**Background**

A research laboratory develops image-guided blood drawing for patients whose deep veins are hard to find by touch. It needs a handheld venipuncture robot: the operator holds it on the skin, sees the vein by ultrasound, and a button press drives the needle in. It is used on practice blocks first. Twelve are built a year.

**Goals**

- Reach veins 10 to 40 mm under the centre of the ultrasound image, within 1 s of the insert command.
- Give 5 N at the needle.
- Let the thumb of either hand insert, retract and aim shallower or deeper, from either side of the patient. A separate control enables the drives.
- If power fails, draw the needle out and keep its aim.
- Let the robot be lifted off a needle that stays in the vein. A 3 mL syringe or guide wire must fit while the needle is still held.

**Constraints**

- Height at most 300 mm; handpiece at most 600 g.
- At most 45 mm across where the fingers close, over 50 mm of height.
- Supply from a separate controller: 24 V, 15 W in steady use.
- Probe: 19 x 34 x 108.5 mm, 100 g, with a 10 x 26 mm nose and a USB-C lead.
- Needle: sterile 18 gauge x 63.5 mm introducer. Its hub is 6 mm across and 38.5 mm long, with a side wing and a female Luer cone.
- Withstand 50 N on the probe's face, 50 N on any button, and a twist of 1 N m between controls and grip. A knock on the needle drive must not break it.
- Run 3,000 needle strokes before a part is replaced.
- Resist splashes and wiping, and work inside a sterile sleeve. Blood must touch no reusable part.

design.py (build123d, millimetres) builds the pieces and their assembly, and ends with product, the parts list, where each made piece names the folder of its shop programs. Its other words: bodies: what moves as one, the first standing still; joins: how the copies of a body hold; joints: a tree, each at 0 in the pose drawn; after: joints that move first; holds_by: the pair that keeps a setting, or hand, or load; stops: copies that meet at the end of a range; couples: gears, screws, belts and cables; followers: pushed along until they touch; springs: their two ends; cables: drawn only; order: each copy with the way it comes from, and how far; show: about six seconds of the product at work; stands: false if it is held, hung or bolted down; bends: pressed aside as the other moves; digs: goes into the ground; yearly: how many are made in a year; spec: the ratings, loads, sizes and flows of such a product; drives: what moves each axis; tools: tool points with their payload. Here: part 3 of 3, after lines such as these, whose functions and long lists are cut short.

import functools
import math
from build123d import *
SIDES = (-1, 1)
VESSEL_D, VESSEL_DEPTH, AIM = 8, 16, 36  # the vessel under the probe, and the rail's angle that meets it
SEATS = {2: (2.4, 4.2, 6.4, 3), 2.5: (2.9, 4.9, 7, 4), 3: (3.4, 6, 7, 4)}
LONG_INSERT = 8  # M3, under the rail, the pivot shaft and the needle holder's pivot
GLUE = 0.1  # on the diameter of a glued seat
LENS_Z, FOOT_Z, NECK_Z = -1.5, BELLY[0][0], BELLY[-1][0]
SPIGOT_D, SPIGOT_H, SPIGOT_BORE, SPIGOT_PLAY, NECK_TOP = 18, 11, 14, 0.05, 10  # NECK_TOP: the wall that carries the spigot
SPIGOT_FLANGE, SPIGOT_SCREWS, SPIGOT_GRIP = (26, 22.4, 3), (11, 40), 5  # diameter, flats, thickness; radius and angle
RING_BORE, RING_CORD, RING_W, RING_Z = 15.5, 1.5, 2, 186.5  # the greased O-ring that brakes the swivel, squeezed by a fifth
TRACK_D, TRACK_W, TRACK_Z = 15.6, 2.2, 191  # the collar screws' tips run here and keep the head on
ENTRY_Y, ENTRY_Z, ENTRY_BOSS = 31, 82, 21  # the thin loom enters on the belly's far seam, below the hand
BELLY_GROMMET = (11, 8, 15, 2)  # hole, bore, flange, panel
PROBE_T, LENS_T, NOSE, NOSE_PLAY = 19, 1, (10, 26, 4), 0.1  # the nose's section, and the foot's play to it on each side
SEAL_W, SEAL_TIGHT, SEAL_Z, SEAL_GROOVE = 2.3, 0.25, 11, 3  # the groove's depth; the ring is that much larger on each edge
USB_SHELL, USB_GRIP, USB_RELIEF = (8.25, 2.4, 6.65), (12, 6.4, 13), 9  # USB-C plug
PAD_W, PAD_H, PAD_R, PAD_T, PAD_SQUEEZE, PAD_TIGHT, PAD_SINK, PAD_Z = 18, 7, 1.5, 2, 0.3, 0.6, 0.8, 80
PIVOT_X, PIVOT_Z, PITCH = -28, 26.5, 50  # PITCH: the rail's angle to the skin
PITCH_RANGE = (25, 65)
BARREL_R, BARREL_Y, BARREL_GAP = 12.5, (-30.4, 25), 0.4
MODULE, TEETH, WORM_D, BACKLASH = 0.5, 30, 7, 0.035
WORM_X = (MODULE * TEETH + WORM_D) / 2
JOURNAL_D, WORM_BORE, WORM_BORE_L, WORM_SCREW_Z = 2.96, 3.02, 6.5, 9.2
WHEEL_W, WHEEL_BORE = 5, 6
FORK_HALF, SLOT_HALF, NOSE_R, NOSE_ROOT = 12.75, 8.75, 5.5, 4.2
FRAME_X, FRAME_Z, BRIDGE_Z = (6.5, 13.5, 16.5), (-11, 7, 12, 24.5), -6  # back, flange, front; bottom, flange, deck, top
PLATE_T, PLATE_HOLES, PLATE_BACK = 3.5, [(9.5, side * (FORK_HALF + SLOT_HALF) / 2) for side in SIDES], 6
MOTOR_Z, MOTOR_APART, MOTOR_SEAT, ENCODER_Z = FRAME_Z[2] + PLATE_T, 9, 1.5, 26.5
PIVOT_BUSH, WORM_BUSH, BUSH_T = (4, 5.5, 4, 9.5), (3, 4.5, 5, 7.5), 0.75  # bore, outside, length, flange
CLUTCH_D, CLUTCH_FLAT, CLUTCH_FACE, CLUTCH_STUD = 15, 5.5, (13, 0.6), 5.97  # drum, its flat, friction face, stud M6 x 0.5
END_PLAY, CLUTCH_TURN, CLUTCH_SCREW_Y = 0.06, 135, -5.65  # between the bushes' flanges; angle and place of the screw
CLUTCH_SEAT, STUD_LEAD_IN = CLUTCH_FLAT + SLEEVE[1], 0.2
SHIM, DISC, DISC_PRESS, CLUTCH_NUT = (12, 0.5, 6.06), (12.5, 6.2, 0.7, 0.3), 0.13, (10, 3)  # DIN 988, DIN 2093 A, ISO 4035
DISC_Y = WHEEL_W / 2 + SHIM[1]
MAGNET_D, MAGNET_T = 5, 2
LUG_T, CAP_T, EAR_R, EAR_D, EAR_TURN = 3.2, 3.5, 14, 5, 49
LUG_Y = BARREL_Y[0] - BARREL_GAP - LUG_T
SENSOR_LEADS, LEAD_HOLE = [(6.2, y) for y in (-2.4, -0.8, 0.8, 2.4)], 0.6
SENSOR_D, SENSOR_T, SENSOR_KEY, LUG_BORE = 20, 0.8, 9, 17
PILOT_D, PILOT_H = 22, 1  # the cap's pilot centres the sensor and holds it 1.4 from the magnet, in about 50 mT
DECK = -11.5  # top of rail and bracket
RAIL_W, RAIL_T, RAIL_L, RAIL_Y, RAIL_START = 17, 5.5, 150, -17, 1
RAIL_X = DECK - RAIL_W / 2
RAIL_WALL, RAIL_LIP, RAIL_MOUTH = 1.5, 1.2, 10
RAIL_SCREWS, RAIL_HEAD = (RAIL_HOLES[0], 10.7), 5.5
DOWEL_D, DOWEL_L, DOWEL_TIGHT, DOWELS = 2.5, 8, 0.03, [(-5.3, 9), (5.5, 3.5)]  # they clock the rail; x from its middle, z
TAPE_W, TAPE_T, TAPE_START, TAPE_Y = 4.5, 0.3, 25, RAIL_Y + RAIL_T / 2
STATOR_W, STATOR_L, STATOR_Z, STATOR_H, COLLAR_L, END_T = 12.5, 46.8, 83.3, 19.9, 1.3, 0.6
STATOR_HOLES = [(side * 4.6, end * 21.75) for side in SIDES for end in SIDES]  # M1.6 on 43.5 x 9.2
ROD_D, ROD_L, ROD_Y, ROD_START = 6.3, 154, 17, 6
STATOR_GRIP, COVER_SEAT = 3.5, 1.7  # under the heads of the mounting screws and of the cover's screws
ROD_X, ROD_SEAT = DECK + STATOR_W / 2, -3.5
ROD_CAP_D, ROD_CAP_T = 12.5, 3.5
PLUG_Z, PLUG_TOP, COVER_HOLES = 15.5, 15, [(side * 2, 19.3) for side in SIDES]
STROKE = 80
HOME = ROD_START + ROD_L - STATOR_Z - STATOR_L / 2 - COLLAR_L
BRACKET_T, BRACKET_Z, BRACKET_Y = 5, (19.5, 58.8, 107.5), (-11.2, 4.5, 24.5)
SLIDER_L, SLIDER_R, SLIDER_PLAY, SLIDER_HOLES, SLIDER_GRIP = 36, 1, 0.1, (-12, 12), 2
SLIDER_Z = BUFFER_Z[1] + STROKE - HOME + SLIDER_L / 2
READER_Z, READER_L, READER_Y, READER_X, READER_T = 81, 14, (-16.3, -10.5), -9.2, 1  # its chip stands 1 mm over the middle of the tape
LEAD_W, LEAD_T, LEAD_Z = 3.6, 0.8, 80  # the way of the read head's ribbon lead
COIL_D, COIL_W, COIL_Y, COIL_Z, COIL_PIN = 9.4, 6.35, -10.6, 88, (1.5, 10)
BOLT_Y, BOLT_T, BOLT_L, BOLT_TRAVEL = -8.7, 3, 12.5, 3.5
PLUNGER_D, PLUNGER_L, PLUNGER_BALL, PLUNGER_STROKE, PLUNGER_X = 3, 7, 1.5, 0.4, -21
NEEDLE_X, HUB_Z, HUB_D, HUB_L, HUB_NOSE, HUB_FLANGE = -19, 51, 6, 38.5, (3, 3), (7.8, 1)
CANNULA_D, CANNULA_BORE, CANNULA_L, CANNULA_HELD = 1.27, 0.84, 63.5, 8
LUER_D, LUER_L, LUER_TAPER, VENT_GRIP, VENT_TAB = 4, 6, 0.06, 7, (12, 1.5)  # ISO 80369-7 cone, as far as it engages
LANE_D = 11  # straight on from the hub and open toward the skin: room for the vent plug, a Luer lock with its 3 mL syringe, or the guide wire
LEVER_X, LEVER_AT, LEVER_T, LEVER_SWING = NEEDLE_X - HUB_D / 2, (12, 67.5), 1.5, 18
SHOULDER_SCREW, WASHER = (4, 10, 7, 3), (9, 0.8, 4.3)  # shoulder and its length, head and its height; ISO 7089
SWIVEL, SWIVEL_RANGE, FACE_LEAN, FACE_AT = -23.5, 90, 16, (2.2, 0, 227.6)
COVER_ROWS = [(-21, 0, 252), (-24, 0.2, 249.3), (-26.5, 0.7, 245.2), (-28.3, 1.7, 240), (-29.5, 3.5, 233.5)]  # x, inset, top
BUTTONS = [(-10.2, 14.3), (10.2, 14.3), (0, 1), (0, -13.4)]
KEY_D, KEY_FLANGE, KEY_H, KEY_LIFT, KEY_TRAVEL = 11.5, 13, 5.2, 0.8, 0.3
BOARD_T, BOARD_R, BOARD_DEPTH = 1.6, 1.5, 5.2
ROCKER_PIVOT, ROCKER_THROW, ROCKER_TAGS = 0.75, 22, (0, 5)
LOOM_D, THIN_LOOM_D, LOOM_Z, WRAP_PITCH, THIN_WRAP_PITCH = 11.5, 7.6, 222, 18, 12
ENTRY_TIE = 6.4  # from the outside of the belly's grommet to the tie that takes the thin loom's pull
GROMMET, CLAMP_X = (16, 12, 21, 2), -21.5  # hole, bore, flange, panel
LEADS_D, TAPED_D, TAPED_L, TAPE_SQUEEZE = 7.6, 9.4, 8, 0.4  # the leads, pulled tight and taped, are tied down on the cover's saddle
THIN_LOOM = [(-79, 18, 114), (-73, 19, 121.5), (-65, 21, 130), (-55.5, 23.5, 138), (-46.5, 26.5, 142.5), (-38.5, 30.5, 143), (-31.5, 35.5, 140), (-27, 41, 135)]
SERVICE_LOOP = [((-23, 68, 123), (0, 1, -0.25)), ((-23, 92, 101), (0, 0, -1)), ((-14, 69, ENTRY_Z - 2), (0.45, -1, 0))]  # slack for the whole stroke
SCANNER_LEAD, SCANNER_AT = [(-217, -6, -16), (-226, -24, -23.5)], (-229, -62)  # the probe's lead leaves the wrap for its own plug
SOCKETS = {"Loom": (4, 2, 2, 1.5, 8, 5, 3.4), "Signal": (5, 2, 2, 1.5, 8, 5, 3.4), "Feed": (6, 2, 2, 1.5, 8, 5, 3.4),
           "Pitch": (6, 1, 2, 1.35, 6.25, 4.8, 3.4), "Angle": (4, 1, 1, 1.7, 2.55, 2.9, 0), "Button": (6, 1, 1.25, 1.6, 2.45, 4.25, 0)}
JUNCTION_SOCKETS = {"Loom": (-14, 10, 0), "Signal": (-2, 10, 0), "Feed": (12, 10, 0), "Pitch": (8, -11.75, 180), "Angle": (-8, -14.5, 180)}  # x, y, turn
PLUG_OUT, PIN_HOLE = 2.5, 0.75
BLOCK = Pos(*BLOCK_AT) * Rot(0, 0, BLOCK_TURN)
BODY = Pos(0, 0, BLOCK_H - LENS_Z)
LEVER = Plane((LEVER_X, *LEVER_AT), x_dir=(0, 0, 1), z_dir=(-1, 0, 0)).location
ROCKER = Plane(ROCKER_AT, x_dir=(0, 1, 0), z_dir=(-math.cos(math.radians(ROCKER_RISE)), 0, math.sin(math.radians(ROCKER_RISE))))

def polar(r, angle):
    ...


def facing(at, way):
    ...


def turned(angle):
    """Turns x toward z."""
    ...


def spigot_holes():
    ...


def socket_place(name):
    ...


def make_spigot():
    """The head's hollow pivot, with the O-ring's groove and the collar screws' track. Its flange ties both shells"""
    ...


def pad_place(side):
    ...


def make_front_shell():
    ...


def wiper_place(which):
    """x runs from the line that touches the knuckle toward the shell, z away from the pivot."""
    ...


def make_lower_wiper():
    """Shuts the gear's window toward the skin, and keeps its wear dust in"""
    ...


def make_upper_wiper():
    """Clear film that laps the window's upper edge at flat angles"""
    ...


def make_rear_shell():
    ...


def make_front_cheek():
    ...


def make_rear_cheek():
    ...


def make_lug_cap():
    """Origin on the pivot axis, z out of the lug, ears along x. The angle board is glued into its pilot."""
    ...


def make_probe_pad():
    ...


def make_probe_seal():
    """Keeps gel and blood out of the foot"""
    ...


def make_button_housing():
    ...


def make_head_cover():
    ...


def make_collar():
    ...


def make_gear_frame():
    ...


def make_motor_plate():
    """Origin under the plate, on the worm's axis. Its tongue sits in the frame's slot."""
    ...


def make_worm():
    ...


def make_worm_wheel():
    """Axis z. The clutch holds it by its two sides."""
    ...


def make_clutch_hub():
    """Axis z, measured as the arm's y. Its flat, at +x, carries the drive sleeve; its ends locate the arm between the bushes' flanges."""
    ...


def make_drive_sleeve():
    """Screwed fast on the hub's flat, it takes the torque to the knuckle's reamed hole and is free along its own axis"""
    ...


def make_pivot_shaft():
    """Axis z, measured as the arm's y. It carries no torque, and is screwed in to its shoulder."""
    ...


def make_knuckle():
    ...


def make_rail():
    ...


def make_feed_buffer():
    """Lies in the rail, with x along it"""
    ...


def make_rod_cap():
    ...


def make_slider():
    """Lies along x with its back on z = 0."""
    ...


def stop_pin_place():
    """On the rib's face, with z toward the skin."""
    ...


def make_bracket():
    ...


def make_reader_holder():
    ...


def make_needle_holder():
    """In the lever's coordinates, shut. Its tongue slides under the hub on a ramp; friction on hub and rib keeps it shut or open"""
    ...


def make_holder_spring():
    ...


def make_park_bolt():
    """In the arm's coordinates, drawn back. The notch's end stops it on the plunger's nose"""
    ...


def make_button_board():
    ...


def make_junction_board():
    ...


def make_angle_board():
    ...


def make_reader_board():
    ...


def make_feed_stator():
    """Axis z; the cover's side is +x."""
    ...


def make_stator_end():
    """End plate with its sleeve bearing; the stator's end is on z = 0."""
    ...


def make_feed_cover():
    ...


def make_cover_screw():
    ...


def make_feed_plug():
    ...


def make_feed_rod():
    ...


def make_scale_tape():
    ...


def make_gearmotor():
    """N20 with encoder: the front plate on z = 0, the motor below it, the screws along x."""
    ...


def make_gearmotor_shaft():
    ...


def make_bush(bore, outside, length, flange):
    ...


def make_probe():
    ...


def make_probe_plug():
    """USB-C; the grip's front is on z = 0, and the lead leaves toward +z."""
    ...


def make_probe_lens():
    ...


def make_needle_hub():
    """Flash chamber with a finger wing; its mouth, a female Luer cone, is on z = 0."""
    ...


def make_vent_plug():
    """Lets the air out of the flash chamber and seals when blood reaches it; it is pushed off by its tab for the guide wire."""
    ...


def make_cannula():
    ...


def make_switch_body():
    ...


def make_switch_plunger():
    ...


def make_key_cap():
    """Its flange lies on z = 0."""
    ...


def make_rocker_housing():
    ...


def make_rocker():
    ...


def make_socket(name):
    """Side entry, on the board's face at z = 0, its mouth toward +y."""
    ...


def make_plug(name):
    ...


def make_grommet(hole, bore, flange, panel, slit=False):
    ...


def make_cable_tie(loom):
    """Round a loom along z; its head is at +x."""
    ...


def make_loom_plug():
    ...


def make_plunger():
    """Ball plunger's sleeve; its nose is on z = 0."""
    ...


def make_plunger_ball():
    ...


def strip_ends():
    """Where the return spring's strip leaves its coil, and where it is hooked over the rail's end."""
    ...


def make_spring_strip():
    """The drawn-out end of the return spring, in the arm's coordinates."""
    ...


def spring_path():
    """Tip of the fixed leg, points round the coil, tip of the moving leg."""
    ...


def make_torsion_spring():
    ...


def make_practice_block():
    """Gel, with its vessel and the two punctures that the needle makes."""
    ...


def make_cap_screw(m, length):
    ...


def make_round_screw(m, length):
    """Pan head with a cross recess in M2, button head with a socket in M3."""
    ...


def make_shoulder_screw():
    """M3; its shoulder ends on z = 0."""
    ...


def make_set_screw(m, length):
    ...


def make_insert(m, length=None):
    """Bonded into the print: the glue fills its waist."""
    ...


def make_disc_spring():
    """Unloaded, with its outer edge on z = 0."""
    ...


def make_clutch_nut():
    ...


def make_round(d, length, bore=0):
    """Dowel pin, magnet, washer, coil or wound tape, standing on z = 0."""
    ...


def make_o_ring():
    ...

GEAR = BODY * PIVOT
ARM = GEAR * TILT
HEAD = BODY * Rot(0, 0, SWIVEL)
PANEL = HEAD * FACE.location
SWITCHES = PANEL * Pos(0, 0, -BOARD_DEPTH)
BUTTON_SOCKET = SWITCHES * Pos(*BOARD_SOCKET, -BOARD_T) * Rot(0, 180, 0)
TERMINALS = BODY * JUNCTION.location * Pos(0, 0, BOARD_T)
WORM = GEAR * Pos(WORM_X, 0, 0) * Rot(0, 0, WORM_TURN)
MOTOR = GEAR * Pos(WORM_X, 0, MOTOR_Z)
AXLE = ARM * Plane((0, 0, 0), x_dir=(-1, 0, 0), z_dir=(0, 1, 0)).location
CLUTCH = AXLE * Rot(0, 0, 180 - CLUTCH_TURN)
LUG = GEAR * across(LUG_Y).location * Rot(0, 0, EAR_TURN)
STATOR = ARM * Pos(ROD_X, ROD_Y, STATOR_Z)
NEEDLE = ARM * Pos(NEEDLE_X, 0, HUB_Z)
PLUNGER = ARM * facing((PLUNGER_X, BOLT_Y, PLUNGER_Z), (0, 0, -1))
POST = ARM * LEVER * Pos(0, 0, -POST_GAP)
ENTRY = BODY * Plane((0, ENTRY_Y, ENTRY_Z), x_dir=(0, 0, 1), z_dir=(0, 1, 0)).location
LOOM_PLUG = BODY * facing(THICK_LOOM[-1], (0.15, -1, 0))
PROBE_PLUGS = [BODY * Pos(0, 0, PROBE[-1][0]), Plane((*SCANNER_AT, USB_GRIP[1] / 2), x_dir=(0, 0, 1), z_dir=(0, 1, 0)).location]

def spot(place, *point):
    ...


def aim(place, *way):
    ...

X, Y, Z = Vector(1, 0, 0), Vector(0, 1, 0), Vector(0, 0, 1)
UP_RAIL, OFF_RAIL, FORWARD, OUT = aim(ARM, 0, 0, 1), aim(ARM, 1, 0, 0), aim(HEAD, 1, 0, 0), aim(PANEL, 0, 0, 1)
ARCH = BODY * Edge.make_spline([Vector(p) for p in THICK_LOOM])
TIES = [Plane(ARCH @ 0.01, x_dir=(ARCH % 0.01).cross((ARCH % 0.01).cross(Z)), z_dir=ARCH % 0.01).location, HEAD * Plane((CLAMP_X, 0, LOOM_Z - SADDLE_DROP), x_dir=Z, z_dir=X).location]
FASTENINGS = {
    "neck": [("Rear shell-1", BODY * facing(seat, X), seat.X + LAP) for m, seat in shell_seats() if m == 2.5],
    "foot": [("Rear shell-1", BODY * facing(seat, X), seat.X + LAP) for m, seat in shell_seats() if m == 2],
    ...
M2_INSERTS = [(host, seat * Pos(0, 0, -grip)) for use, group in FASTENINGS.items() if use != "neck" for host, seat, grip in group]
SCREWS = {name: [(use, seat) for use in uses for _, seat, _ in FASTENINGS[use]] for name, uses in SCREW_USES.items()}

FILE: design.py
SCREWS["Screw M2x8"] += [("plate", GEAR * Pos(x, y, MOTOR_Z)) for x, y in PLATE_HOLES]
SCREWS["Screw M2x8"] += [("spigot", BODY * Pos(x, y, NECK_Z - NECK_TOP + SPIGOT_GRIP)) for x, y in spigot_holes()]
SCREWS["Screw M2x12"] = [("rod", ARM * facing((ROD_X, ROD_Y, ROD_SEAT), -Z))]
SCREWS["Rod cap screw"] = [("rod cap", ARM * Pos(ROD_X, ROD_Y, ROD_START + ROD_L + ROD_CAP_T))]
SCREWS["Rail screw"] = [("rail", ARM * facing((RAIL_X, RAIL_Y + RAIL_WALL, z), Y)) for z in RAIL_SCREWS]
SCREWS["Clutch screw"] = [("clutch", CLUTCH * facing((CLUTCH_SEAT, 0, CLUTCH_SCREW_Y), X))]
SCREWS["Gearmotor screw"] = [("gearmotor", MOTOR * facing((0, side * MOTOR_APART / 2, -MOTOR_SEAT), -Z)) for side in SIDES]
SCREWS["Stator screw"] = [("stator", STATOR * facing((-STATOR_W / 2 - STATOR_GRIP, y, z), -X)) for y, z in STATOR_HOLES]
LONG_INSERTS = [*[ARM * facing((RAIL_X, RAIL_Y, z), Y) for z in RAIL_SCREWS], ARM * facing((0, BARREL_Y[0] + MAGNET_T, 0), -Y), POST]


def seats(name):
    return [seat for _, seat in SCREWS[name]]


if __name__ == "__main__":
    switch, plunger, key, pad, tie, cover_screw = make_switch_body(), make_switch_plunger(), make_key_cap(), make_probe_pad(), make_cable_tie(LOOM_D), make_cover_screw()
    pivot_bush, probe_plug, disc, dowel, stator_end = make_bush(*PIVOT_BUSH), make_probe_plug(), make_disc_spring(), make_round(DOWEL_D, DOWEL_L), make_stator_end()
    assembly = Compound(children=[
        BODY * make_rear_shell(),  # Rear shell-1
        BODY * make_front_shell(),  # Front shell-1
        BODY * make_front_cheek(),  # Front cheek-1
        BODY * make_rear_cheek(),  # Rear cheek-1
        BODY * make_probe(),  # Probe-1
        BODY * Pos(0, 0, LENS_Z) * make_probe_lens(),  # Probe lens-1
        *[BODY * pad_place(side) * pad for side in SIDES],  # Probe pad
        BODY * Pos(0, 0, SEAL_Z - PAD_T / 2) * make_probe_seal(),  # Probe seal-1
        *[place * probe_plug for place in PROBE_PLUGS],  # Probe plug
        GEAR * make_gear_frame(),  # Gear frame-1
        MOTOR * Pos(0, 0, -PLATE_T) * make_motor_plate(),  # Motor plate-1
        MOTOR * Rot(0, 0, 90) * Rot(180, 0, 0) * make_gearmotor(),  # Gearmotor-1
        WORM * Pos(0, 0, MOTOR_Z) * Rot(0, 0, 90) * Rot(180, 0, 0) * make_gearmotor_shaft(),  # Gearmotor shaft-1
        WORM * make_worm(),  # Worm-1
        WORM * facing((WORM_D / 2 + MODULE, 0, WORM_SCREW_Z), X) * make_set_screw(2, 3),  # Worm set screw-1
        MOTOR * Pos(0, 0, -PLATE_T - 0.5) * make_round(7, 0.5, 3.2),  # Thrust washer-1
        GEAR * Pos(WORM_X, 0, BRIDGE_Z) * make_bush(*WORM_BUSH),  # Worm bush-1
        *[GEAR * facing((0, side * SLOT_HALF, 0), Y * -side) * pivot_bush for side in SIDES],  # Pivot bush
        GEAR * make_torsion_spring(),  # Torsion spring-1
        GEAR * wiper_place("lower") * make_lower_wiper(),  # Lower wiper-1
        GEAR * wiper_place("upper") * make_upper_wiper(),  # Upper wiper-1
        LUG * make_lug_cap(),  # Lug cap-1
        LUG * Pos(0, 0, SENSOR_T - PILOT_H) * Rot(180, 0, 0) * make_angle_board(),  # Angle board-1
        TERMINALS * Pos(0, 0, -BOARD_T) * make_junction_board(),  # Junction board-1
        TERMINALS * socket_place("Loom") * make_socket("Loom"),  # Loom socket-1
        TERMINALS * socket_place("Loom") * make_plug("Loom"),  # Loom plug-1
        TERMINALS * socket_place("Signal") * make_socket("Signal"),  # Signal socket-1
        TERMINALS * socket_place("Signal") * make_plug("Signal"),  # Signal plug-1
        TERMINALS * socket_place("Feed") * make_socket("Feed"),  # Feed socket-1
        TERMINALS * socket_place("Feed") * make_plug("Feed"),  # Feed plug-1
        TERMINALS * socket_place("Pitch") * make_socket("Pitch"),  # Pitch socket-1
        TERMINALS * socket_place("Pitch") * make_plug("Pitch"),  # Pitch plug-1
        TERMINALS * socket_place("Angle") * make_socket("Angle"),  # Angle socket-1
        TERMINALS * socket_place("Angle") * make_plug("Angle"),  # Angle plug-1
        BODY * make_spigot(),  # Spigot-1
        BODY * Pos(0, 0, RING_Z) * make_o_ring(),  # O-ring-1
        HEAD * make_collar(),  # Collar-1
        HEAD * make_button_housing(),  # Button housing-1
        HEAD * make_head_cover(),  # Head cover-1
        SWITCHES * Pos(0, 0, -BOARD_T) * make_button_board(),  # Button board-1

        BUTTON_SOCKET * make_socket("Button"),  # Button socket-1
        BUTTON_SOCKET * make_plug("Button"),  # Button plug-1
        *[SWITCHES * Pos(u, v) * switch for u, v in BUTTONS],  # Switch
        *[SWITCHES * Pos(u, v) * plunger for u, v in BUTTONS],  # Switch plunger
        PANEL * Pos(*BUTTONS[0], KEY_LIFT) * key,  # Red cap-1
        PANEL * Pos(*BUTTONS[1], KEY_LIFT) * key,  # Green cap-1
        *[PANEL * Pos(u, v, KEY_LIFT) * key for u, v in BUTTONS[2:]],  # Black cap
        HEAD * ROCKER.location * make_rocker_housing(),  # Rocker housing-1
        HEAD * ROCKER.location * make_rocker(),  # Rocker-1
        HEAD * facing((COVER_ROWS[-1][0], 0, LOOM_Z), -X) * make_grommet(*GROMMET),  # Grommet-1
        ENTRY * make_grommet(*BELLY_GROMMET, slit=True),  # Belly grommet-1
        ENTRY * Pos(0, 0, -ENTRY_TIE) * make_cable_tie(THIN_LOOM_D),  # Belly tie-1
        *[place * tie for place in TIES],  # Cable tie
        HEAD * facing((CLAMP_X - TAPED_L / 2, 0, LOOM_Z), X) * make_round(TAPED_D, TAPED_L, LEADS_D),  # Loom tape-1
        LOOM_PLUG * make_loom_plug(),  # Controller plug-1
        ARM * make_knuckle(),  # Knuckle-1
        AXLE * make_pivot_shaft(),  # Pivot shaft-1
        AXLE * make_worm_wheel(),  # Worm wheel-1
        CLUTCH * make_clutch_hub(),  # Clutch hub-1
        CLUTCH * facing((CLUTCH_FLAT, 0, CLUTCH_SCREW_Y), X) * make_drive_sleeve(),  # Drive sleeve-1
        CLUTCH * Pos(0, 0, WHEEL_W / 2) * make_round(*SHIM),  # Clutch shim-1
        *[CLUTCH * Pos(0, 0, DISC_Y + k * DISC[2]) * disc for k in range(2)],  # Disc spring
        CLUTCH * Pos(0, 0, DISC_Y + 2 * DISC[2] + DISC[3] - DISC_PRESS) * make_clutch_nut(),  # Clutch nut-1
        AXLE * Pos(0, 0, BARREL_Y[0]) * make_round(MAGNET_D, MAGNET_T),  # Sensor magnet-1
        ARM * Pos(RAIL_X, RAIL_Y) * make_rail(),  # Rail-1
        *[ARM * facing((RAIL_X + x, RAIL_Y + RAIL_WALL, z), -Y) * dowel for x, z in DOWELS],  # Rail dowel
        ARM * Plane((RAIL_X, RAIL_Y + RAIL_WALL, 0), x_dir=Z, z_dir=Y).location * make_feed_buffer(),  # Feed buffer-1
        ARM * Pos(DECK, TAPE_Y, TAPE_START) * make_scale_tape(),  # Scale tape-1
        ARM * Pos(ROD_X, ROD_Y, ROD_START) * make_feed_rod(),  # Feed rod-1
        ARM * Pos(ROD_X, ROD_Y, ROD_START + ROD_L) * make_rod_cap(),  # Rod cap-1
        STATOR * make_feed_stator(),  # Feed stator-1
        *[STATOR * Rot(90 - 90 * end, 0, 0) * Pos(0, 0, STATOR_L / 2) * stator_end for end in SIDES],  # Stator end
        STATOR * make_feed_cover(),  # Stator cover-1
        *[STATOR * facing((STATOR_W / 2 + COVER_SEAT, y, z), X) * cover_screw for y, z in STATOR_HOLES],  # Stator cover screw
        STATOR * make_feed_plug(),  # Stator plug-1
        ARM * make_bracket(),  # Bracket-1
        ARM * Plane((RAIL_X, RAIL_Y + RAIL_WALL + SLIDER_PLAY, SLIDER_Z), x_dir=Z, z_dir=Y).location * make_slider(),  # Slider-1
        ARM * facing((RAIL_X - COIL_W / 2, COIL_Y, COIL_Z), X) * make_round(COIL_D, COIL_W, COIL_PIN[0] + GLUE),  # Return spring-1
        ARM * make_spring_strip(),  # Return spring strip-1
        ARM * facing((RAIL_X - COIL_PIN[1] / 2, COIL_Y, COIL_Z), X) * make_round(*COIL_PIN),  # Spring axle-1
        ARM * make_park_bolt(),  # Park bolt-1
        PLUNGER * make_plunger(),  # Ball plunger-1
        PLUNGER * make_plunger_ball(),  # Plunger ball-1
        ARM * make_reader_holder(),  # Read head holder-1
        ARM * Plane((READER_X + READER_T, sum(READER_Y) / 2, READER_Z), x_dir=Z, z_dir=-X).location * make_reader_board(),  # Read head board-1
        ARM * LEVER * make_needle_holder(),  # Needle holder-1
        ARM * LEVER * Pos(0, 0, LEVER_T) * make_round(*WASHER),  # Holder washer-1
        ARM * LEVER * Pos(0, 0, LEVER_T + WASHER[1]) * make_holder_spring(),  # Holder spring-1
        POST * make_shoulder_screw(),  # Holder screw-1
        ARM * stop_pin_place() * Pos(0, 0, LEVER_T + 0.5 - DOWEL_L) * dowel,  # Holder stop-1
        NEEDLE * make_needle_hub(),  # Needle hub-1
        NEEDLE * make_cannula(),  # Cannula-1
        NEEDLE * Pos(0, 0, 1) * make_vent_plug(),  # Vent plug-1
        *[seat * make_cap_screw(2, 5) for seat in seats("Screw M2x5")],  # Screw M2x5
        *[seat * make_cap_screw(2, 6) for seat in seats("Screw M2x6")],  # Screw M2x6
        *[seat * make_cap_screw(2, 8) for seat in seats("Screw M2x8")],  # Screw M2x8
        *[seat * make_cap_screw(2, 12) for seat in seats("Screw M2x12")],  # Screw M2x12
        *[seat * make_cap_screw(2, 16) for seat in seats("Foot screw")],  # Foot screw
        *[seat * make_cap_screw(2.5, 16) for seat in seats("Neck screw")],  # Neck screw
        *[seat * make_cap_screw(1.6, 3) for seat in seats("Gearmotor screw")],  # Gearmotor screw
        *[seat * make_cap_screw(1.6, 5) for seat in seats("Stator screw")],  # Stator screw
        *[seat * make_round_screw(2, 4) for seat in seats("Pan screw")],  # Pan screw
        *[seat * make_round_screw(2, 6) for seat in seats("Rod cap screw")],  # Rod cap screw
        *[seat * make_cap_screw(3, 8) for seat in seats("Rail screw")],  # Rail screw
        *[seat * make_round_screw(3, 8) for seat in seats("Clutch screw")],  # Clutch screw
        *[place * make_insert(2) for _, place in M2_INSERTS],  # Insert M2
        *[seat * Pos(0, 0, -grip) * make_insert(2.5) for _, seat, grip in FASTENINGS["neck"]],  # Insert M2.5
        ARM * Pos(PLUNGER_X, BOLT_Y, BRACKET_Z[2]) * make_insert(3),  # Insert M3-1
        *[place * make_insert(3, LONG_INSERT) for place in LONG_INSERTS],  # Long insert
        BLOCK * make_practice_block(),  # Practice block-1
    ])


# ---- Product

def numbers(vector):
    return [round(v, 3) for v in vector]


def copies(name, count):
    return [f"{name}-{k + 1}" for k in range(count)]


def screws(*uses):
    return [f"{name}-{k + 1}" for name, group in SCREWS.items() for k, (use, _) in enumerate(group) if use in uses]


def inserts(*hosts):
    return [f"Insert M2-{k + 1}" for k, (host, _) in enumerate(M2_INSERTS) if host in hosts]


def put(names, way=None, travel=30, **more):
    step = {"put": [names] if isinstance(names, str) else names, **more}
    return step if way is None else {**step, "from": numbers(way), "travel": travel}


def along_axes(named_places, travel):
    """One step for each direction in which these screws or inserts go in."""
    ways = {}
    for name, place in named_places:
        ways.setdefault(tuple(numbers(aim(place, 0, 0, 1))), []).append(name)
    return [put(names, way, travel) for way, names in ways.items()]


def drive_in(use, travel=20):
    return along_axes([(f"{name}-{k + 1}", seat) for name, group in SCREWS.items() for k, (u, seat) in enumerate(group) if u == use], travel)


def set_inserts(piece):
    return along_axes([(f"Insert M2-{k + 1}", place) for k, (host, place) in enumerate(M2_INSERTS) if host == piece], 6)


def made(name, material, finish, **more):
    return {name: {"folder": name.lower().replace(" ", "_"), "material": material, "finish": finish, **more}}


def bought(what, material, finish, grams, **more):
    return {"bought": what, "material": material, "finish": finish, "grams": grams, **more}


def thread(d, pitch, start, end, male=False):
    return {"male": male, "d": d, "pitch": pitch, "from": numbers(start), "to": numbers(end)}


def on(body, place, *points):
    """Stations of a cable: each a point, or a point and a direction."""
    return [(body, spot(place, *p[0]), aim(place, *p[1]).normalized()) if isinstance(p[0], tuple) else (body, spot(place, *p), None) for p in points]


def faired(stations):
    """Where a station has no direction, the cable runs smoothly on."""
    legs = [(b[1] - a[1]).normalized() for a, b in zip(stations, stations[1:])]
    return [(body, at, (legs[max(k - 1, 0)] + legs[min(k, len(legs) - 1)]).normalized() if way is None else way) for k, (body, at, way) in enumerate(stations)]


def along(body, curve, step):
    count = round(curve.length / step)
    return [(body, curve @ (k / count), curve % (k / count)) for k in range(count + 1)]


def beside(stations, r, turn, twist=0):
    """A lead that lies r from a bundle's middle and twists round it from station to station."""
    lead, side = [], Z
    for k, (body, at, way) in enumerate(faired(stations)):
        side = (side - way * side.dot(way)).normalized()
        lead.append((body, at + side.rotate(Axis((0, 0, 0), way), turn + twist * k) * r, way))
    return lead


def cable(d, finish, *runs):
    return {"d": d, "finish": finish, "through": [[body, numbers(at), numbers(way)] for body, at, way in faired([station for run in runs for station in run])]}


def plug_end(name, shift=0, way=1):
    """Where a lead leaves its plug (way 1) or enters it (-1)."""
    body, place = ("head", BUTTON_SOCKET) if name == "Button" else ("frame", TERMINALS * socket_place(name))
    return on(body, place, ((shift, SOCKETS[name][4] + PLUG_OUT, SOCKETS[name][5] / 2), (0, way, 0)))


def wrap_edge(body, curve, d, pitch):
    """The edge of a spiral wrap's band."""
    return cable(0.6, "white plastic", [(body, at, None) for _, at, _ in beside(along(body, curve, pitch / 6), d / 2, 0, -60)])


def lay(loom, d):
    """Thick leads lie against the wrap and show through it; thin ones lie between them."""
    return (loom - d) / 2 + (0.35 if 2.5 < d < 4 else -0.5)


def in_thick_loom(d, finish, turn, packed, *runs, branch=()):
    """A lead from its terminal through the tape, where it lies at the angle packed, and the grommet to the controller plug, or to a branch just before it."""
    clamp = on("head", HEAD, *[((x, 0, LOOM_Z), (-1, 0, 0)) for x in (CLAMP_X + TAPED_L / 2, -33)])
    arch = beside(along("frame", ARCH, 20), lay(LOOM_D, d), turn, 2)
    return cable(d, finish, *runs, beside(clamp, (LEADS_D - d) / 2, packed), arch[:-3] if branch else arch, branch)


def in_thin_loom(d, finish, turn, start, shift):
    """A lead from the carriage round the service loop, into the belly and over the probe's shoulder to the feed socket."""
    run = beside(THIN_RUN + THIN_ENTRY, lay(THIN_LOOM_D, d), turn, 8)[:len(THIN_RUN)] + beside(THIN_RUN + THIN_ENTRY, min(lay(THIN_LOOM_D, d), (THIN_LOOM_D - d) / 2), turn, 8)[len(THIN_RUN):]
    inside = on("frame", BODY, (6.5, 20 + shift / 2, ENTRY_Z + 5 - shift), (11.5, 17.5 + shift, 96), (16.5, 14 + shift, 101))
    return cable(d, finish, start, run, inside, plug_end("Feed", shift, -1))


def up_the_neck(x, y):
    spigot_ends = [((x, y, z), (0, 0, 1)) for z in (NECK_Z - NECK_TOP - SPIGOT_FLANGE[2], NECK_Z + SPIGOT_H)]
    return on("frame", BODY, (x + 1, y, 150), *spigot_ends) + on("head", HEAD, ((x - 3, y, 207), (-0.45, 0, 1)))


def stator_pins(shift):
    return on("carriage", STATOR, ((PLUG_TOP - 1, shift, PLUG_Z), (1, 0, 0.1)))


THIN_ARCH = BODY * Edge.make_spline([Vector(p) for p in THIN_LOOM])
THIN_RUN = along("carriage", THIN_ARCH, 12) + on("frame", BODY, *SERVICE_LOOP) + on("frame", ENTRY, ((0, 0, 12), (0, 0, -1)))
THIN_ENTRY = on("frame", ENTRY, *[((0, 0, z), (0, 0, -1)) for z in (2, -ENTRY_TIE)])
PITCH_RUN = on("frame", BODY, (16, 13.5, 41), (6, 19.3, 38.5), (-4, 20.5, 50), (-13, 16, 65), ((PIVOT_X + WORM_X, 5, PIVOT_Z + MOTOR_Z + ENCODER_Z), (0, -1, 0)))
ANGLE_RUN = on("frame", BODY, (15, -13, 41), (5, -19.3, 40), (-11, -20.6, 42.5), (-19, -23, 43.5), (-21.7, -29, 41.3), (-22, -31.6, 37),
               (-23, -31.7, 33.5), (PIVOT_X + polar(SENSOR_LEADS[0][0], EAR_TURN)[0], LUG_Y + PILOT_H + 0.1, PIVOT_Z + polar(SENSOR_LEADS[0][0], EAR_TURN)[1]))
LEAD_X = DECK - BRACKET_T - LEAD_T / 2 - 0.2
READER_RUN = on("carriage", ARM, *[(x, y, LEAD_Z) for x, y in ((READER_X - 0.1, -11.6), (DECK + 0.3, -10.6), (-14, -10.4), (-16.5, -10.3), (LEAD_X, -9.3), (LEAD_X, -6.8))],
                *[(NEEDLE_X + x, y, LEAD_Z) for x, y in (polar((LANE_D + LEAD_T) / 2, angle) for angle in range(-66, 67, 22))],
                *[(LEAD_X, y, LEAD_Z) for y in (6.8, 9, 21, BRACKET_Y[2])], (-15.5, 25.5, 81), (-10, 26.3, 85), (1, 25.5, 91), (9.5, 22.5, 97))
PROBE_ENDS = [on("frame", place, ((0, 0, USB_GRIP[2] + USB_RELIEF), (0, 0, way))) for place, way in zip(PROBE_PLUGS, (1, -1))]
RED, PINK, BLUE, ORANGE, GREY, BLACK = "#d02a2a plastic", "#e79aa0 plastic", "#5f7fc8 plastic", "#eba07c plastic", "#d9d4dc plastic", "black plastic"
IVORY, WHITE, WRAP = "#ece3c8 plastic", "#f3f1ea plastic", "#ddd6e0 translucent plastic"
FEED_MOTOR = "linear DC servomotor LM1247-080, 24 V, 3.6 N, 10.7 N peak, with Hall sensors"
GEARMOTOR = "micro metal gear motor N20, 12 V, 298 : 1, 110 rpm, 0.07 N m, encoder"
TACT = "tactile switch 12 x 12 x 7.3, through-hole, square head, 2.6 N"
ROCKER_SWITCH = "rectangular rocker switch 15 x 10.5, cut-out 13.5 x 8.5, 1-pole, 3 A"
PROBE_UNIT = "linear ultrasound probe with its beamformer, 5 to 12 MHz, 24 mm aperture, USB-C, 5 V, 0.5 A"
NEEDLE_UNIT = "introducer needle 18G x 63.5 with flash chamber and vent plug, sterile, single use"
RETURN_SPRING = "constant-force spring on its 8.5 mm spool, 2.9 N, stainless strip 6.35 x 0.1, 100 mm of travel, 4000 strokes"
PLUNGER_UNIT = "ball plunger M3 x 7, slot, stainless, 1.5 to 3 N"
SERIES = {"Loom": "JST PHD 2x4, 3 A", "Signal": "JST PHD 2x5, 3 A", "Feed": "JST PHD 2x6, 3 A", "Pitch": "JST PH 6-way, 2 A", "Angle": "JST SH 4-way, 1 A",
          "Button": "JST GH 6-way, 1 A"}
CAPS = ["Red cap-1", "Green cap-1", "Black cap-1", "Black cap-2"]
KEYS = ["retract button", "insert button", "shallower button", "deeper button"]
FEED_UNIT = ["Feed stator-1", *copies("Stator end", 2), "Stator cover-1", *copies("Stator cover screw", 4), "Stator plug-1"]
CLUTCH_STACK = ["Worm wheel-1", "Clutch shim-1", *copies("Disc spring", 2), "Clutch nut-1"]
HOLDER_PIVOT = ["Holder washer-1", "Holder spring-1", "Holder screw-1"]
WIPER_SET = ["Lower wiper-1", "Upper wiper-1"]
NEEDLE_SET = ["Needle hub-1", "Cannula-1", "Vent plug-1"]
AIM_FEED = round((-PIVOT_X - NEEDLE_X * math.sin(math.radians(AIM))) / math.cos(math.radians(AIM)) + HUB_Z - HUB_L - CANNULA_L, 1)  # brings the tip under the probe

product = {
    "name": "Handheld ultrasound-guided vein puncture robot",
    "yearly": 12,
    "pieces": {
        **made("Rear shell", "resin", IVORY), **made("Front shell", "resin", IVORY), **made("Front cheek", "resin", IVORY), **made("Rear cheek", "resin", IVORY),
        **made("Lug cap", "resin", IVORY), **made("Knuckle", "PA12", IVORY), **made("Collar", "resin", IVORY), **made("Button housing", "resin", IVORY),
        **made("Head cover", "resin", IVORY), **made("Bracket", "PA12", WHITE), **made("Read head holder", "PA12", WHITE), **made("Park bolt", "PA12", WHITE),
        **made("Gear frame", "aluminium 6061-T6", "aluminium"), **made("Motor plate", "aluminium 6061-T6", "aluminium"), **made("Spigot", "aluminium 6061-T6", "aluminium"),
        **made("Worm", "stainless steel 303", "stainless steel"), **made("Worm wheel", "phosphor bronze", "bronze"), **made("Clutch hub", "stainless steel 303", "stainless steel"),
        **made("Pivot shaft", "stainless steel 303", "stainless steel"), **made("Rail", "aluminium 6063-T6", "anodised aluminium"),
        **made("Slider", "acetal (POM)", WHITE), **made("Rod cap", "acetal (POM)", WHITE),
        **made("Probe pad", "silicone", "grey rubber"), **made("Probe seal", "silicone", "grey rubber"), **made("Feed buffer", "silicone", "grey rubber"),
        **made("Needle holder", "stainless steel 304", "stainless steel"), **made("Holder spring", "stainless steel 304", "stainless steel"),
        **made("Drive sleeve", "stainless steel 303", "stainless steel"), **made("Lower wiper", "PET", "clear", flexible=True), **made("Upper wiper", "PET", "clear", flexible=True),
        **made("Junction board", "FR4", "green plastic"), **made("Button board", "FR4", "green plastic"),
        **made("Angle board", "FR4", "green plastic"), **made("Read head board", "FR4", "#2fae4a plastic"),
        "Probe": bought(PROBE_UNIT, "abs", "light grey plastic", 100), "Probe lens": bought(PROBE_UNIT, "silicone", "grey rubber", 0.2),
        "Probe plug": bought("USB-C plug, moulded on each end of a 4 mm lead, 3 A", "pvc", "grey plastic", 3),
        "Gearmotor": bought(GEARMOTOR, "steel", "zinc steel", 10.5, threads=[thread(1.6, 0.35, (s * MOTOR_APART / 2, 0, 0), (s * MOTOR_APART / 2, 0, -1.5)) for s in SIDES]),
        "Gearmotor shaft": bought(GEARMOTOR, "steel", "steel", 1.5),
        "Feed stator": bought(FEED_MOTOR, "stainless steel", "#77735f paint", 33, threads=[thread(1.6, 0.35, (-STATOR_W / 2, y, z), (2 - STATOR_W / 2, y, z)) for y, z in STATOR_HOLES]),
        "Stator cover": bought(FEED_MOTOR, "pa6", "#ee5a12 plastic", 3.3), "Stator cover screw": bought(FEED_MOTOR, "stainless steel", "stainless steel", 0.05),
        "Stator plug": bought(FEED_MOTOR, "pa6", "black plastic", 0.3), "Stator end": bought(FEED_MOTOR, "stainless steel", "stainless steel", 1),
        "Feed rod": bought(FEED_MOTOR, "stainless steel", "polished stainless steel", 35, threads=[thread(2, 0.4, (0, 0, z), (0, 0, z + way)) for z, way in ((0, 3), (ROD_L, -3))]),
        "Scale tape": bought("self-adhesive reflective encoder scale with an index mark, 4.5 mm wide", "pet", "#d3d0c8 plastic", 0.3),
        "Needle hub": bought(NEEDLE_UNIT, "pp", "#7d8fb0 plastic", 0.7), "Cannula": bought(NEEDLE_UNIT, "stainless steel", "stainless steel", 0.4),
        "Vent plug": bought(NEEDLE_UNIT, "pp", "white plastic", 0.3),
        "Return spring": bought(RETURN_SPRING, "stainless spring steel 301", "stainless steel", 0.8),
        "Return spring strip": bought(RETURN_SPRING, "stainless spring steel 301", "stainless steel", 0.3, flexible=True),
        "Ball plunger": bought(PLUNGER_UNIT, "stainless steel", "stainless steel", 0.29, threads=[thread(PLUNGER_D, 0.5, (0, 0, -PLUNGER_L), (0, 0, 0), True)]),
        "Plunger ball": bought(PLUNGER_UNIT, "hardened stainless steel", "stainless steel", 0.014),
        "Pivot bush": bought("flanged plain bush 4 x 5.5 x 4, flange 9.5, plastic", "filled pa6 with solid lubricant", "dark grey plastic", 0.12),
        "Worm bush": bought("flanged plain bush 3 x 4.5 x 5, flange 7.5, plastic", "filled pa6 with solid lubricant", "dark grey plastic", 0.09),
        "Thrust washer": bought("ptfe washer M3, 3.2 x 7 x 0.5", "ptfe", "white plastic", 0.03),  # picked from 0.4 to 0.6 thick, to leave the worm 0.05 of end play
        "Torsion spring": bought("torsion spring, wire 1.25, bore 13.15, 2.9 turns, stainless, 2.9 N mm a degree, wound up 55 degrees as fitted",
                                 "stainless spring steel 301", "stainless steel", 1.5, flexible=True),
        "Disc spring": bought("disc spring DIN 2093 A, 12.5 x 6.2 x 0.7, 660 N, stainless", "stainless spring steel 301", "stainless steel", 0.51, flexible=True),
        "Clutch shim": bought("shim ring 6 x 12 x 0.5, stainless, DIN 988", "stainless steel", "stainless steel", 0.33),
        "Switch": bought(TACT, "pa6", "black plastic", 0.85), "Switch plunger": bought(TACT, "pom", "grey plastic", 0.12),
        **{f"{colour} cap": bought(f"round cap 11.5 for a tactile switch with a square head, {colour.lower()}", "abs", f"{finish} plastic", 0.5)
           for colour, finish in (("Red", "#f0301c"), ("Green", "#1f9a26"), ("Black", "black"))},
        "Rocker housing": bought(ROCKER_SWITCH, "pa66", "black plastic", 1.4), "Rocker": bought(ROCKER_SWITCH, "pa66", "black plastic", 0.5),
        **{f"{name} {half}": bought(f"{series} {kind}", "pa66", "white plastic", 0.5) for name, series in SERIES.items() for half, kind in (("socket", "side-entry header"), ("plug", "crimp housing"))},
        "Grommet": bought("rubber grommet for a 16 mm hole, 16 x 12, 2 mm panel", "rubber", "black rubber", 1.3),
        "Belly grommet": bought("slit rubber grommet for an 11 mm hole, 11 x 8, 2 mm panel", "rubber", "grey rubber", 0.7),
        **{name: bought("cable tie 2.5 x 100, nylon, 80 N", "pa66", "white plastic", 0.3, flexible=True) for name in ("Cable tie", "Belly tie")},
        "Loom tape": bought("self-fusing silicone tape 8 x 0.3, three turns", "silicone", "grey rubber", 0.2),
        "Controller plug": bought("circular push-pull cable plug, 26 contacts of 2 A", "pbt", "grey plastic", 25),
        "Practice block": bought("ultrasound vessel practice block", "silicone", "#1c1660 plastic", 560, prop=True),
        "O-ring": {"bought": f"ORING {RING_BORE}x{RING_CORD}"},
        "Sensor magnet": bought(f"neodymium disc magnet {MAGNET_D} x {MAGNET_T}, N35, magnetised across its diameter", "neodymium", "nickel", 0.3),
        **{name: {"bought": f"ISO2338 {d}x{length}", "finish": "stainless steel"}
           for name, (d, length) in {"Rail dowel": (DOWEL_D, DOWEL_L), "Holder stop": (DOWEL_D, DOWEL_L), "Spring axle": COIL_PIN}.items()},
        "Holder screw": bought("shoulder screw 4 x 10, M3, stainless", "stainless steel", "stainless steel", 2.1, threads=[thread(3, 0.5, (0, 0, -1.5), (0, 0, -7), True)]),
        **{name: {"bought": size, "finish": "stainless steel"} for name, size in {
            "Screw M2x5": "ISO4762 M2x5", "Screw M2x6": "ISO4762 M2x6", "Screw M2x8": "ISO4762 M2x8", "Screw M2x12": "ISO4762 M2x12",
            "Foot screw": "ISO4762 M2x16", "Neck screw": "ISO4762 M2.5x16", "Gearmotor screw": "ISO4762 M1.6x3", "Stator screw": "ISO4762 M1.6x5", "Pan screw": "ISO7045 M2x4",
            "Rod cap screw": "ISO7045 M2x6", "Rail screw": "ISO4762 M3x8", "Clutch screw": "ISO7380 M3x8", "Clutch nut": "ISO4035 M6x0.5", "Worm set screw": "ISO4026 M2x3",
            "Holder washer": "ISO7089 M4"}.items()},
        **{name: bought(f"glue-in threaded bush M{m} x {length}, knurled brass", "brass", "brass", grams, threads=[thread(m, pitch, (0, 0, 0), (0, 0, -length))])
           for name, m, pitch, length, grams in (("Insert M2", 2, 0.4, SEATS[2][3], 0.09), ("Insert M2.5", 2.5, 0.45, SEATS[2.5][3], 0.15),
                                                 ("Insert M3", 3, 0.5, SEATS[3][3], 0.18), ("Long insert", 3, 0.5, LONG_INSERT, 0.36))},
    },
    "bodies": {
        "frame": ["Rear shell-1"],
        "arm": ["Knuckle-1", "Pivot shaft-1", "Clutch hub-1", "Drive sleeve-1", *CLUTCH_STACK, "Sensor magnet-1", "Rail-1", *copies("Rail dowel", 2), *copies("Long insert", 3), "Feed buffer-1",
                "Scale tape-1", "Feed rod-1", "Rod cap-1", *screws("rod", "rod cap", "rail", "clutch")],
        "carriage": ["Bracket-1", *FEED_UNIT, "Slider-1", "Return spring-1", "Return spring strip-1", "Spring axle-1", "Ball plunger-1", "Insert M3-1", "Read head holder-1",
                     "Read head board-1", "Long insert-4", "Holder stop-1", *HOLDER_PIVOT, *NEEDLE_SET, *screws("stator", "slider", "reader"), *inserts("Bracket-1")],
        "needle holder": ["Needle holder-1"],
        "park bolt": ["Park bolt-1"],
        "detent ball": ["Plunger ball-1"],
        "worm": ["Worm-1", "Gearmotor shaft-1", "Worm set screw-1"],
        "head": ["Collar-1", "Button housing-1", "Head cover-1", "Button board-1", "Button socket-1", "Button plug-1", *copies("Switch", 4), "Rocker housing-1",
                 "Grommet-1", "Cable tie-2", "Loom tape-1", *screws("buttons", "face", "collar", "cover"), *inserts("Collar-1", "Button housing-1", "Head cover-1")],
        "rocker": ["Rocker-1"],
        **{key: [f"Switch plunger-{k + 1}", CAPS[k]] for k, key in enumerate(KEYS)},
    },
    # The set screw, the clutch nut, the pivot shaft, the ball plunger and the screws of gearbox, arm and carriage go in with removable thread locker
    "joins": [
        *[[f"Insert M2-{k + 1}", host, "glue"] for k, (host, _) in enumerate(M2_INSERTS)],
        *[[name, "Rear shell-1", "glue"] for name in copies("Insert M2.5", 2)],
        *[[name, "Knuckle-1", "glue"] for name in (*copies("Long insert", 3), "Sensor magnet-1")],
        *[[name, "Bracket-1", "glue"] for name in ("Insert M3-1", "Long insert-4", "Spring axle-1", "Holder stop-1")], *[[name, "Rear shell-1", "glue"] for name in WIPER_SET],
        ["Probe pad-1", "Rear shell-1", "press"], ["Probe pad-2", "Front shell-1", "press"], ["Probe seal-1", "Probe-1", "press"], ["Probe plug-1", "Probe-1", "press"],
        ["Scale tape-1", "Rail-1", "glue"], ["Read head board-1", "Read head holder-1", "glue"], ["Angle board-1", "Lug cap-1", "glue"],
        *[[name, "Gear frame-1", "press"] for name in ("Pivot bush-1", "Pivot bush-2", "Worm bush-1")],
        *[[name, "Knuckle-1", "press"] for name in copies("Rail dowel", 2)], ["Feed buffer-1", "Rail screw-2", "press"],
        ["Feed rod-1", "Knuckle-1", "glue"],  # waxed and bedded in epoxy, true to the rail: the bed takes its bending, and it comes out with its screw
        ["Rocker housing-1", "Head cover-1", "snap"], ["Grommet-1", "Head cover-1", "snap"], *[["Cable tie-2", name, "tie"] for name in ("Head cover-1", "Loom tape-1")],
        *[[f"{name} socket-1", "Button board-1" if name == "Button" else "Junction board-1", "solder"] for name in SOCKETS],
        *[[f"{name} plug-1", f"{name} socket-1", "press"] for name in SOCKETS],  # held by their own locks
        *[[name, "Button board-1", "solder"] for name in copies("Switch", 4)],
        *[[cap, f"Switch plunger-{k + 1}", "press"] for k, cap in enumerate(CAPS)],
    ],
    "joints": [
        # The controller moves the pitch only while the read head's index says that the needle is drawn back. From 25 to 56 degrees the tip reaches
        # the probe's axis, 6 to 47 mm under the skin; at the forward stop the hub stays 2 mm or more above the skin at every pitch.
        {"name": "pitch", "type": "hinge", "on": "frame", "moves": "arm", "at": numbers(GEAR.position), "axis": [0, 1, 0],
         "range": [angle - PITCH for angle in PITCH_RANGE], "after": {"feed": -HOME}},
        {"name": "feed", "type": "slide", "on": "arm", "moves": "carriage", "at": numbers(STATOR.position), "axis": numbers(-UP_RAIL), "range": [-HOME, STROKE - HOME]},
        {"name": "park", "type": "slide", "on": "carriage", "moves": "park bolt", "at": numbers(PLUNGER.position), "axis": numbers(OFF_RAIL), "range": [0, BOLT_TRAVEL],
         "after": {"feed": -HOME}, "holds_by": ["Plunger ball-1", "Park bolt-1"]},
        {"name": "detent", "type": "slide", "on": "carriage", "moves": "detent ball", "at": numbers(PLUNGER.position), "axis": numbers(UP_RAIL), "range": [0, PLUNGER_STROKE]},
        # With the holder open nothing lies between needle and skin: the hub is kept by its wing or its syringe, and the robot is lifted off it
        {"name": "release", "type": "hinge", "on": "carriage", "moves": "needle holder", "at": numbers(POST.position), "axis": numbers(OFF_RAIL), "range": [0, LEVER_SWING],
         "holds_by": ["Needle holder-1", "Bracket-1"]},
        {"name": "worm", "type": "hinge", "on": "frame", "moves": "worm", "at": numbers(WORM.position), "axis": [0, 0, 1]},
        {"name": "swivel", "type": "hinge", "on": "frame", "moves": "head", "at": numbers(spot(BODY, 0, 0, TRACK_Z)), "axis": [0, 0, 1],
         "range": [side * SWIVEL_RANGE - SWIVEL for side in SIDES], "holds_by": ["O-ring-1", "Collar-1"]},
        {"name": "enable", "type": "hinge", "on": "head", "moves": "rocker", "at": numbers(spot(HEAD * ROCKER.location, 0, 0, ROCKER_PIVOT)),
         "axis": numbers(aim(HEAD * ROCKER.location, 0, 1, 0)), "range": [-ROCKER_THROW, 0], "holds_by": ["Rocker-1", "Rocker housing-1"]},
        *[{"name": key, "type": "slide", "on": "head", "moves": key, "at": numbers(spot(PANEL, u, v, 0)), "axis": numbers(-OUT), "range": [0, KEY_TRAVEL], "holds_by": "hand"}
          for key, (u, v) in zip(KEYS, BUTTONS)],
    ],
    "stops": [
        {"joint": "feed", "at": -HOME, "between": ["Stator end-2", "Rod cap-1"]},
        {"joint": "feed", "at": STROKE - HOME, "between": ["Slider-1", "Feed buffer-1"]},
        {"joint": "park", "at": 0, "between": ["Park bolt-1", "Ball plunger-1"]},
        {"joint": "park", "at": BOLT_TRAVEL, "between": ["Park bolt-1", "Bracket-1"]},
        *[{"joint": "release", "at": angle, "between": ["Needle holder-1", "Holder stop-1"]} for angle in (0, LEVER_SWING)],
        *[{"joint": "swivel", "at": side * SWIVEL_RANGE - SWIVEL, "between": ["Collar-1", "Rear shell-1"]} for side in SIDES],
    ],
    "couples": [{"follows": "worm", "drive": "pitch", "ratio": TEETH, "between": ["Worm-1", "Worm wheel-1"]}],
    "followers": [{"joint": "detent", "between": ["Plunger ball-1", "Park bolt-1"], "toward": -1}],
    "bends": [[name, "Knuckle-1"] for name in WIPER_SET],
    "springs": [{"copy": "Torsion spring-1", "from": ["frame", numbers(spot(GEAR, *spring_path()[0]))], "to": ["arm", numbers(spot(GEAR, *spring_path()[2]))]},
                {"copy": "Return spring strip-1", "from": ["carriage", numbers(spot(ARM, *strip_ends()[0]))], "to": ["arm", numbers(spot(ARM, *strip_ends()[1]))]}],
    # Pitch: 0.045 N m at 95 rpm through 30 : 1 at 27% (mesh and thrust faces) gives 0.36 N m and 19 degrees a second; the 0.25 A limit allows twice that.
    # The 4 degree worm locks itself. Its wheel's teeth bear 1.4 N m; the clutch slips first, at 6 N on the rail's end, and the angle sensor reads the arm itself.
    # The torsion spring's 0.23 to 0.12 N m outweigh the arm at every pitch, so the wheel already lies on the flank that the needle's thrust loads.
    "drives": [{"joint": "pitch", "by": ["Gearmotor-1", "Gearmotor shaft-1"], "rated": 0.36, "peak": 0.72, "speed": 19},
               {"joint": "feed", "by": ["Feed rod-1", "Feed stator-1"], "rated": 3.6, "peak": 10.7, "speed": 100}],
    "tools": [{"on": "Cannula-1", "at": numbers(spot(NEEDLE, 0, 0, -HUB_L - CANNULA_L)), "payload_kg": 0.02}],

    # Supply, drives, screen and the latching stop that cuts both drives are in the controller's own box, beyond the controller plug.
    # Rails from that box: three phases at 24 V, 0.55 A (1.66 A peak); pitch bridge 12 V, 0.25 A; sensors 5 V, 0.1 A, fused on the junction board,
    # which makes 3.3 V, 15 mA from it for the angle sensor; the probe's 5 V, 0.5 A from a USB port.
    # Feed motor: feed drive - thick loom - loom socket - feed socket - thin loom - stator plug.
    # Its Hall sensors and the read head (A, B, index): feed drive - thick loom - signal socket - feed socket - thin loom - stator plug, read head lead.
    # Gearmotor and its encoder: pitch bridge - thick loom - loom socket, signal socket - pitch socket - pitch lead.
    # Angle sensor: controller's I2C input - thick loom - signal socket - angle socket - angle lead.
    # Buttons: controller's inputs and their current-limited 5 V - thick loom - button lead. Rocker: in the drives' enable loop, by two wires of the thick loom.
    # Each harness is finished on the bench: its plugs pass grommet, collar and spigot one at a time.
    "cables": [
        in_thick_loom(4, GREY, 150, 105, PROBE_ENDS[0], up_the_neck(-3, 0), branch=on("frame", BODY, *SCANNER_LEAD) + PROBE_ENDS[1]),
        in_thick_loom(3.2, BLUE, -140, -126, plug_end("Loom"), on("frame", BODY, (15.5, -10, 103), (9, -4, 113), (7, -3, 128)), up_the_neck(1.6, -2.1)),
        in_thick_loom(3.2, PINK, -85, -32, plug_end("Signal"), on("frame", BODY, (16, 0, 106), (9, 1.5, 124)), up_the_neck(1.6, 2.1)),
        *[in_thick_loom(1.5, finish, turn, packed, plug_end("Button", shift), on("head", HEAD, ((-10.5, -2 * shift, 229), (-1, 0, -0.4))))
          for turn, packed, shift, finish in ((-40, 175, 1.5, RED), (85, 39, -1.5, BLUE))],
        *[in_thick_loom(1.2, finish, turn, packed, on("head", HEAD * ROCKER.location, ((x, 1.4, -15.5), (0, 1, -0.3))), on("head", HEAD, ((-10, x - 4.5, 230), (0, 0, -1))))
          for turn, packed, x, finish in zip((0, 35), (-79, 12), ROCKER_TAGS, (PINK, GREY))],
        cable(LOOM_D, WRAP, along("frame", ARCH, 20)), wrap_edge("frame", ARCH, LOOM_D, WRAP_PITCH),
        in_thin_loom(2.6, ORANGE, 70, stator_pins(-1.5), -2.8), in_thin_loom(2.6, BLUE, 0, stator_pins(1.2), 0), in_thin_loom(LEAD_T, PINK, 250, READER_RUN, 2.8),
        cable(THIN_LOOM_D, WRAP, THIN_RUN, THIN_ENTRY), wrap_edge("carriage", THIN_ARCH, THIN_LOOM_D, THIN_WRAP_PITCH),  # spiral wrap
        *[cable(d, finish, plug_end("Pitch", shift), beside(PITCH_RUN, 0.9, turn)) for d, finish, shift, turn in ((1, RED, -5, 0), (1, BLACK, -3, 110), (1.6, GREY, 2, 235))],
        *[cable(1.2, finish, plug_end("Angle", side), beside(ANGLE_RUN, 0.6, side * 90)) for side, finish in zip(SIDES, (RED, BLUE))],
    ],
    "order": [
        {"group": "worm drive", "steps": [put("Motor plate-1"), put(["Gearmotor-1", "Gearmotor shaft-1"], Z), *drive_in("gearmotor"), put("Thrust washer-1", -Z),
                                          put("Worm-1", -Z), put("Worm set screw-1", aim(WORM, 1, 0, 0), 10)]},
        {"group": "gearbox", "steps": [put("Gear frame-1"), *[put(f"Pivot bush-{k + 1}", path=[numbers(Y * -4 * side), numbers(X * -20)]) for k, side in enumerate(SIDES)],
                                       put("Worm bush-1", Z, 40), put("@worm drive", Z, 40), *drive_in("plate", 40)]},
        {"group": "clutch", "steps": [put("Clutch hub-1"), *[put(name, Y, 15) for name in CLUTCH_STACK], put("Torsion spring-1", Y, 15)]},
        {"group": "read head", "steps": [put("Read head holder-1"), put("Read head board-1", -OFF_RAIL, 10)]},
        {"group": "carriage", "steps": [put("Bracket-1"), *set_inserts("Bracket-1"), put("Insert M3-1", UP_RAIL, 10), put(["Long insert-4", "Holder stop-1"], -OFF_RAIL, 12),
                                        put("Slider-1", -Y), *drive_in("slider"), put("@read head", OFF_RAIL), *drive_in("reader"),
                                        put(["Return spring-1", "Return spring strip-1"], -Y, 20), put("Spring axle-1", -OFF_RAIL, 15),
                                        put("Park bolt-1", -OFF_RAIL, 15), put(["Ball plunger-1", "Plunger ball-1"], UP_RAIL, 12),
                                        put([*FEED_UNIT, "Feed rod-1"], OFF_RAIL), *drive_in("stator")]},
        {"group": "arm", "steps": [put("Knuckle-1"), put("Long insert-3", -Y, 15), put("Sensor magnet-1", -Y, 10), put([*copies("Long insert", 2), *copies("Rail dowel", 2)], Y, 55),
                                   put("Rail-1", path=[numbers(Y * 6), numbers(OFF_RAIL * -30)]), *[put(name, Y, 20) for name in screws("rail")],
                                   put("Feed buffer-1", Y, 45), put("Scale tape-1", OFF_RAIL, 10),
                                   put("@clutch", aim(CLUTCH, -1, 0, 0)), put("Drive sleeve-1", aim(CLUTCH, 1, 0, 0), 10), *drive_in("clutch"),
                                   put("@carriage", UP_RAIL, 170), *drive_in("rod"), put("Rod cap-1", UP_RAIL), *drive_in("rod cap")]},
        {"group": "probe", "steps": [put(["Probe-1", "Probe lens-1"]), put("Probe seal-1", -Z, 15)]},
        {"group": "spigot", "steps": [put("Spigot-1"), put("O-ring-1", Z, 12)]},
        {"group": "sensor", "steps": [put("Lug cap-1"), put("Angle board-1", Y, 10)]},
        {"group": "front", "steps": [put("Front shell-1"), *set_inserts("Front shell-1"), put("Probe pad-2", -X)]},
        {"group": "junction", "steps": [put("Junction board-1"), put([f"{name} socket-1" for name in JUNCTION_SOCKETS], X, 10)]},
        {"group": "keys", "steps": [put("Button board-1"), *[put([f"Switch-{k}", f"Switch plunger-{k}"], OUT, 10) for k in range(1, 5)], put("Button socket-1", -OUT, 10),
                                    put("Button plug-1", aim(PANEL, 0, 1, 0), 6)]},
        {"group": "collar", "steps": [put("Collar-1"), *set_inserts("Collar-1")]},
        {"group": "cover", "steps": [put("Head cover-1"), *set_inserts("Head cover-1"), put(["Rocker housing-1", "Rocker-1"], aim(HEAD * ROCKER.location, 0, 0, 1)), put("Grommet-1", -FORWARD, 10),
                                     put("Loom tape-1", in_place="wound"), put("Cable tie-2", in_place="tied")]},
        {"group": "head", "steps": [put("Button housing-1"), *set_inserts("Button housing-1"), put("@keys", -OUT, 45), *drive_in("buttons"), put(CAPS, OUT, 10),
                                    put("@collar", -OUT, 45), *drive_in("face")]},
        put("Rear shell-1"), *set_inserts("Rear shell-1"), put(copies("Insert M2.5", 2), X, 10), put("Probe pad-1", X), put("Upper wiper-1", path=[numbers(Z * -3), numbers(X * -25)]),
        put("@gearbox", X, 50), *drive_in("frame"), put("@sensor", -Y, 10), *drive_in("cap"), put("@arm", aim(turned(195), 1, 0, 0), 40), put("Pivot shaft-1", Y, 60),
        put("Lower wiper-1", path=[numbers(aim(wiper_place("lower"), -5.5, 0, 0)), numbers(Z * -15)]),
        put("@probe", X), put("Probe plug-1", Z, 10), put("@spigot", X), put("Belly grommet-1", X), put("Belly tie-1", in_place="tied"),
        put("@front", X, 40), *drive_in("neck"), *drive_in("foot"), *drive_in("spigot"), put("@junction", X), *drive_in("junction"),
        *[put(f"{name} plug-1", path=[numbers(aim(TERMINALS * socket_place(name), 0, 6, 0)), numbers(X * 30)]) for name in JUNCTION_SOCKETS],
        put("Front cheek-1", X), *drive_in("front cheek"), put("Rear cheek-1", -X, 18), *drive_in("rear cheek"),
        put("@head", Z), *drive_in("collar"), put("@cover", -FORWARD), *drive_in("cover"),
        put("Cable tie-1", in_place="tied"), put(["Controller plug-1", "Probe plug-2"], Z),
        # The holder is fitted over a first needle; all later ones go in and out with the holder swung open
        put(NEEDLE_SET, -OFF_RAIL, 15), *[put(name, -OFF_RAIL, 25) for name in ("Needle holder-1", *HOLDER_PIVOT)], put("Practice block-1", -UP_RAIL, 60),
    ],
    "show": [
        {"move": {"retract button": KEY_TRAVEL}, "seconds": 0.2},
        {"move": {"retract button": 0, "feed": -HOME}, "seconds": 1},
        {"move": {"deeper button": KEY_TRAVEL, "pitch": 14}, "seconds": 0.8},
        {"move": {"deeper button": 0, "shallower button": KEY_TRAVEL, "pitch": AIM - PITCH}, "seconds": 1.6},
        {"move": {"shallower button": 0, "insert button": KEY_TRAVEL}, "seconds": 0.3},
        {"move": {"insert button": 0, "feed": AIM_FEED}, "seconds": 1.2},
        {"move": {"feed": -HOME}, "seconds": 0.8},
        {"move": {"pitch": 0}, "seconds": 0.8},
        {"move": {"park": BOLT_TRAVEL}, "seconds": 0.3},
        {"move": {"release": LEVER_SWING}, "seconds": 0.4},
    ],
    "stands": False,  # it is held in the hand
    "digs": ["Cannula-1"],
    "spec": {"grams": 500, "volts": 24, "watts": 15,
             "loads": [{"joint": "pitch", "newton_metres": 0.5}, {"on": "Cannula-1", "newtons": 10.7, "way": numbers(UP_RAIL), "at": numbers(spot(NEEDLE, 0, 0, -HUB_L))},
                       {"joint": "insert button", "newtons": 50},
                       {"on": "Probe-1", "newtons": 50, "way": numbers(Z), "at": numbers(spot(BODY, 0, 0, LENS_Z + LENS_T))}, {"joint": "swivel", "newton_metres": 1}],
             "flows": [{"of": "blood", "bar": 0.2, "bore": 0.8, "in": numbers(spot(NEEDLE, 0, 0, 5 - HUB_L - CANNULA_L)), "out": numbers(spot(NEEDLE, 0, 0, -LUER_L - 2))}]},
}
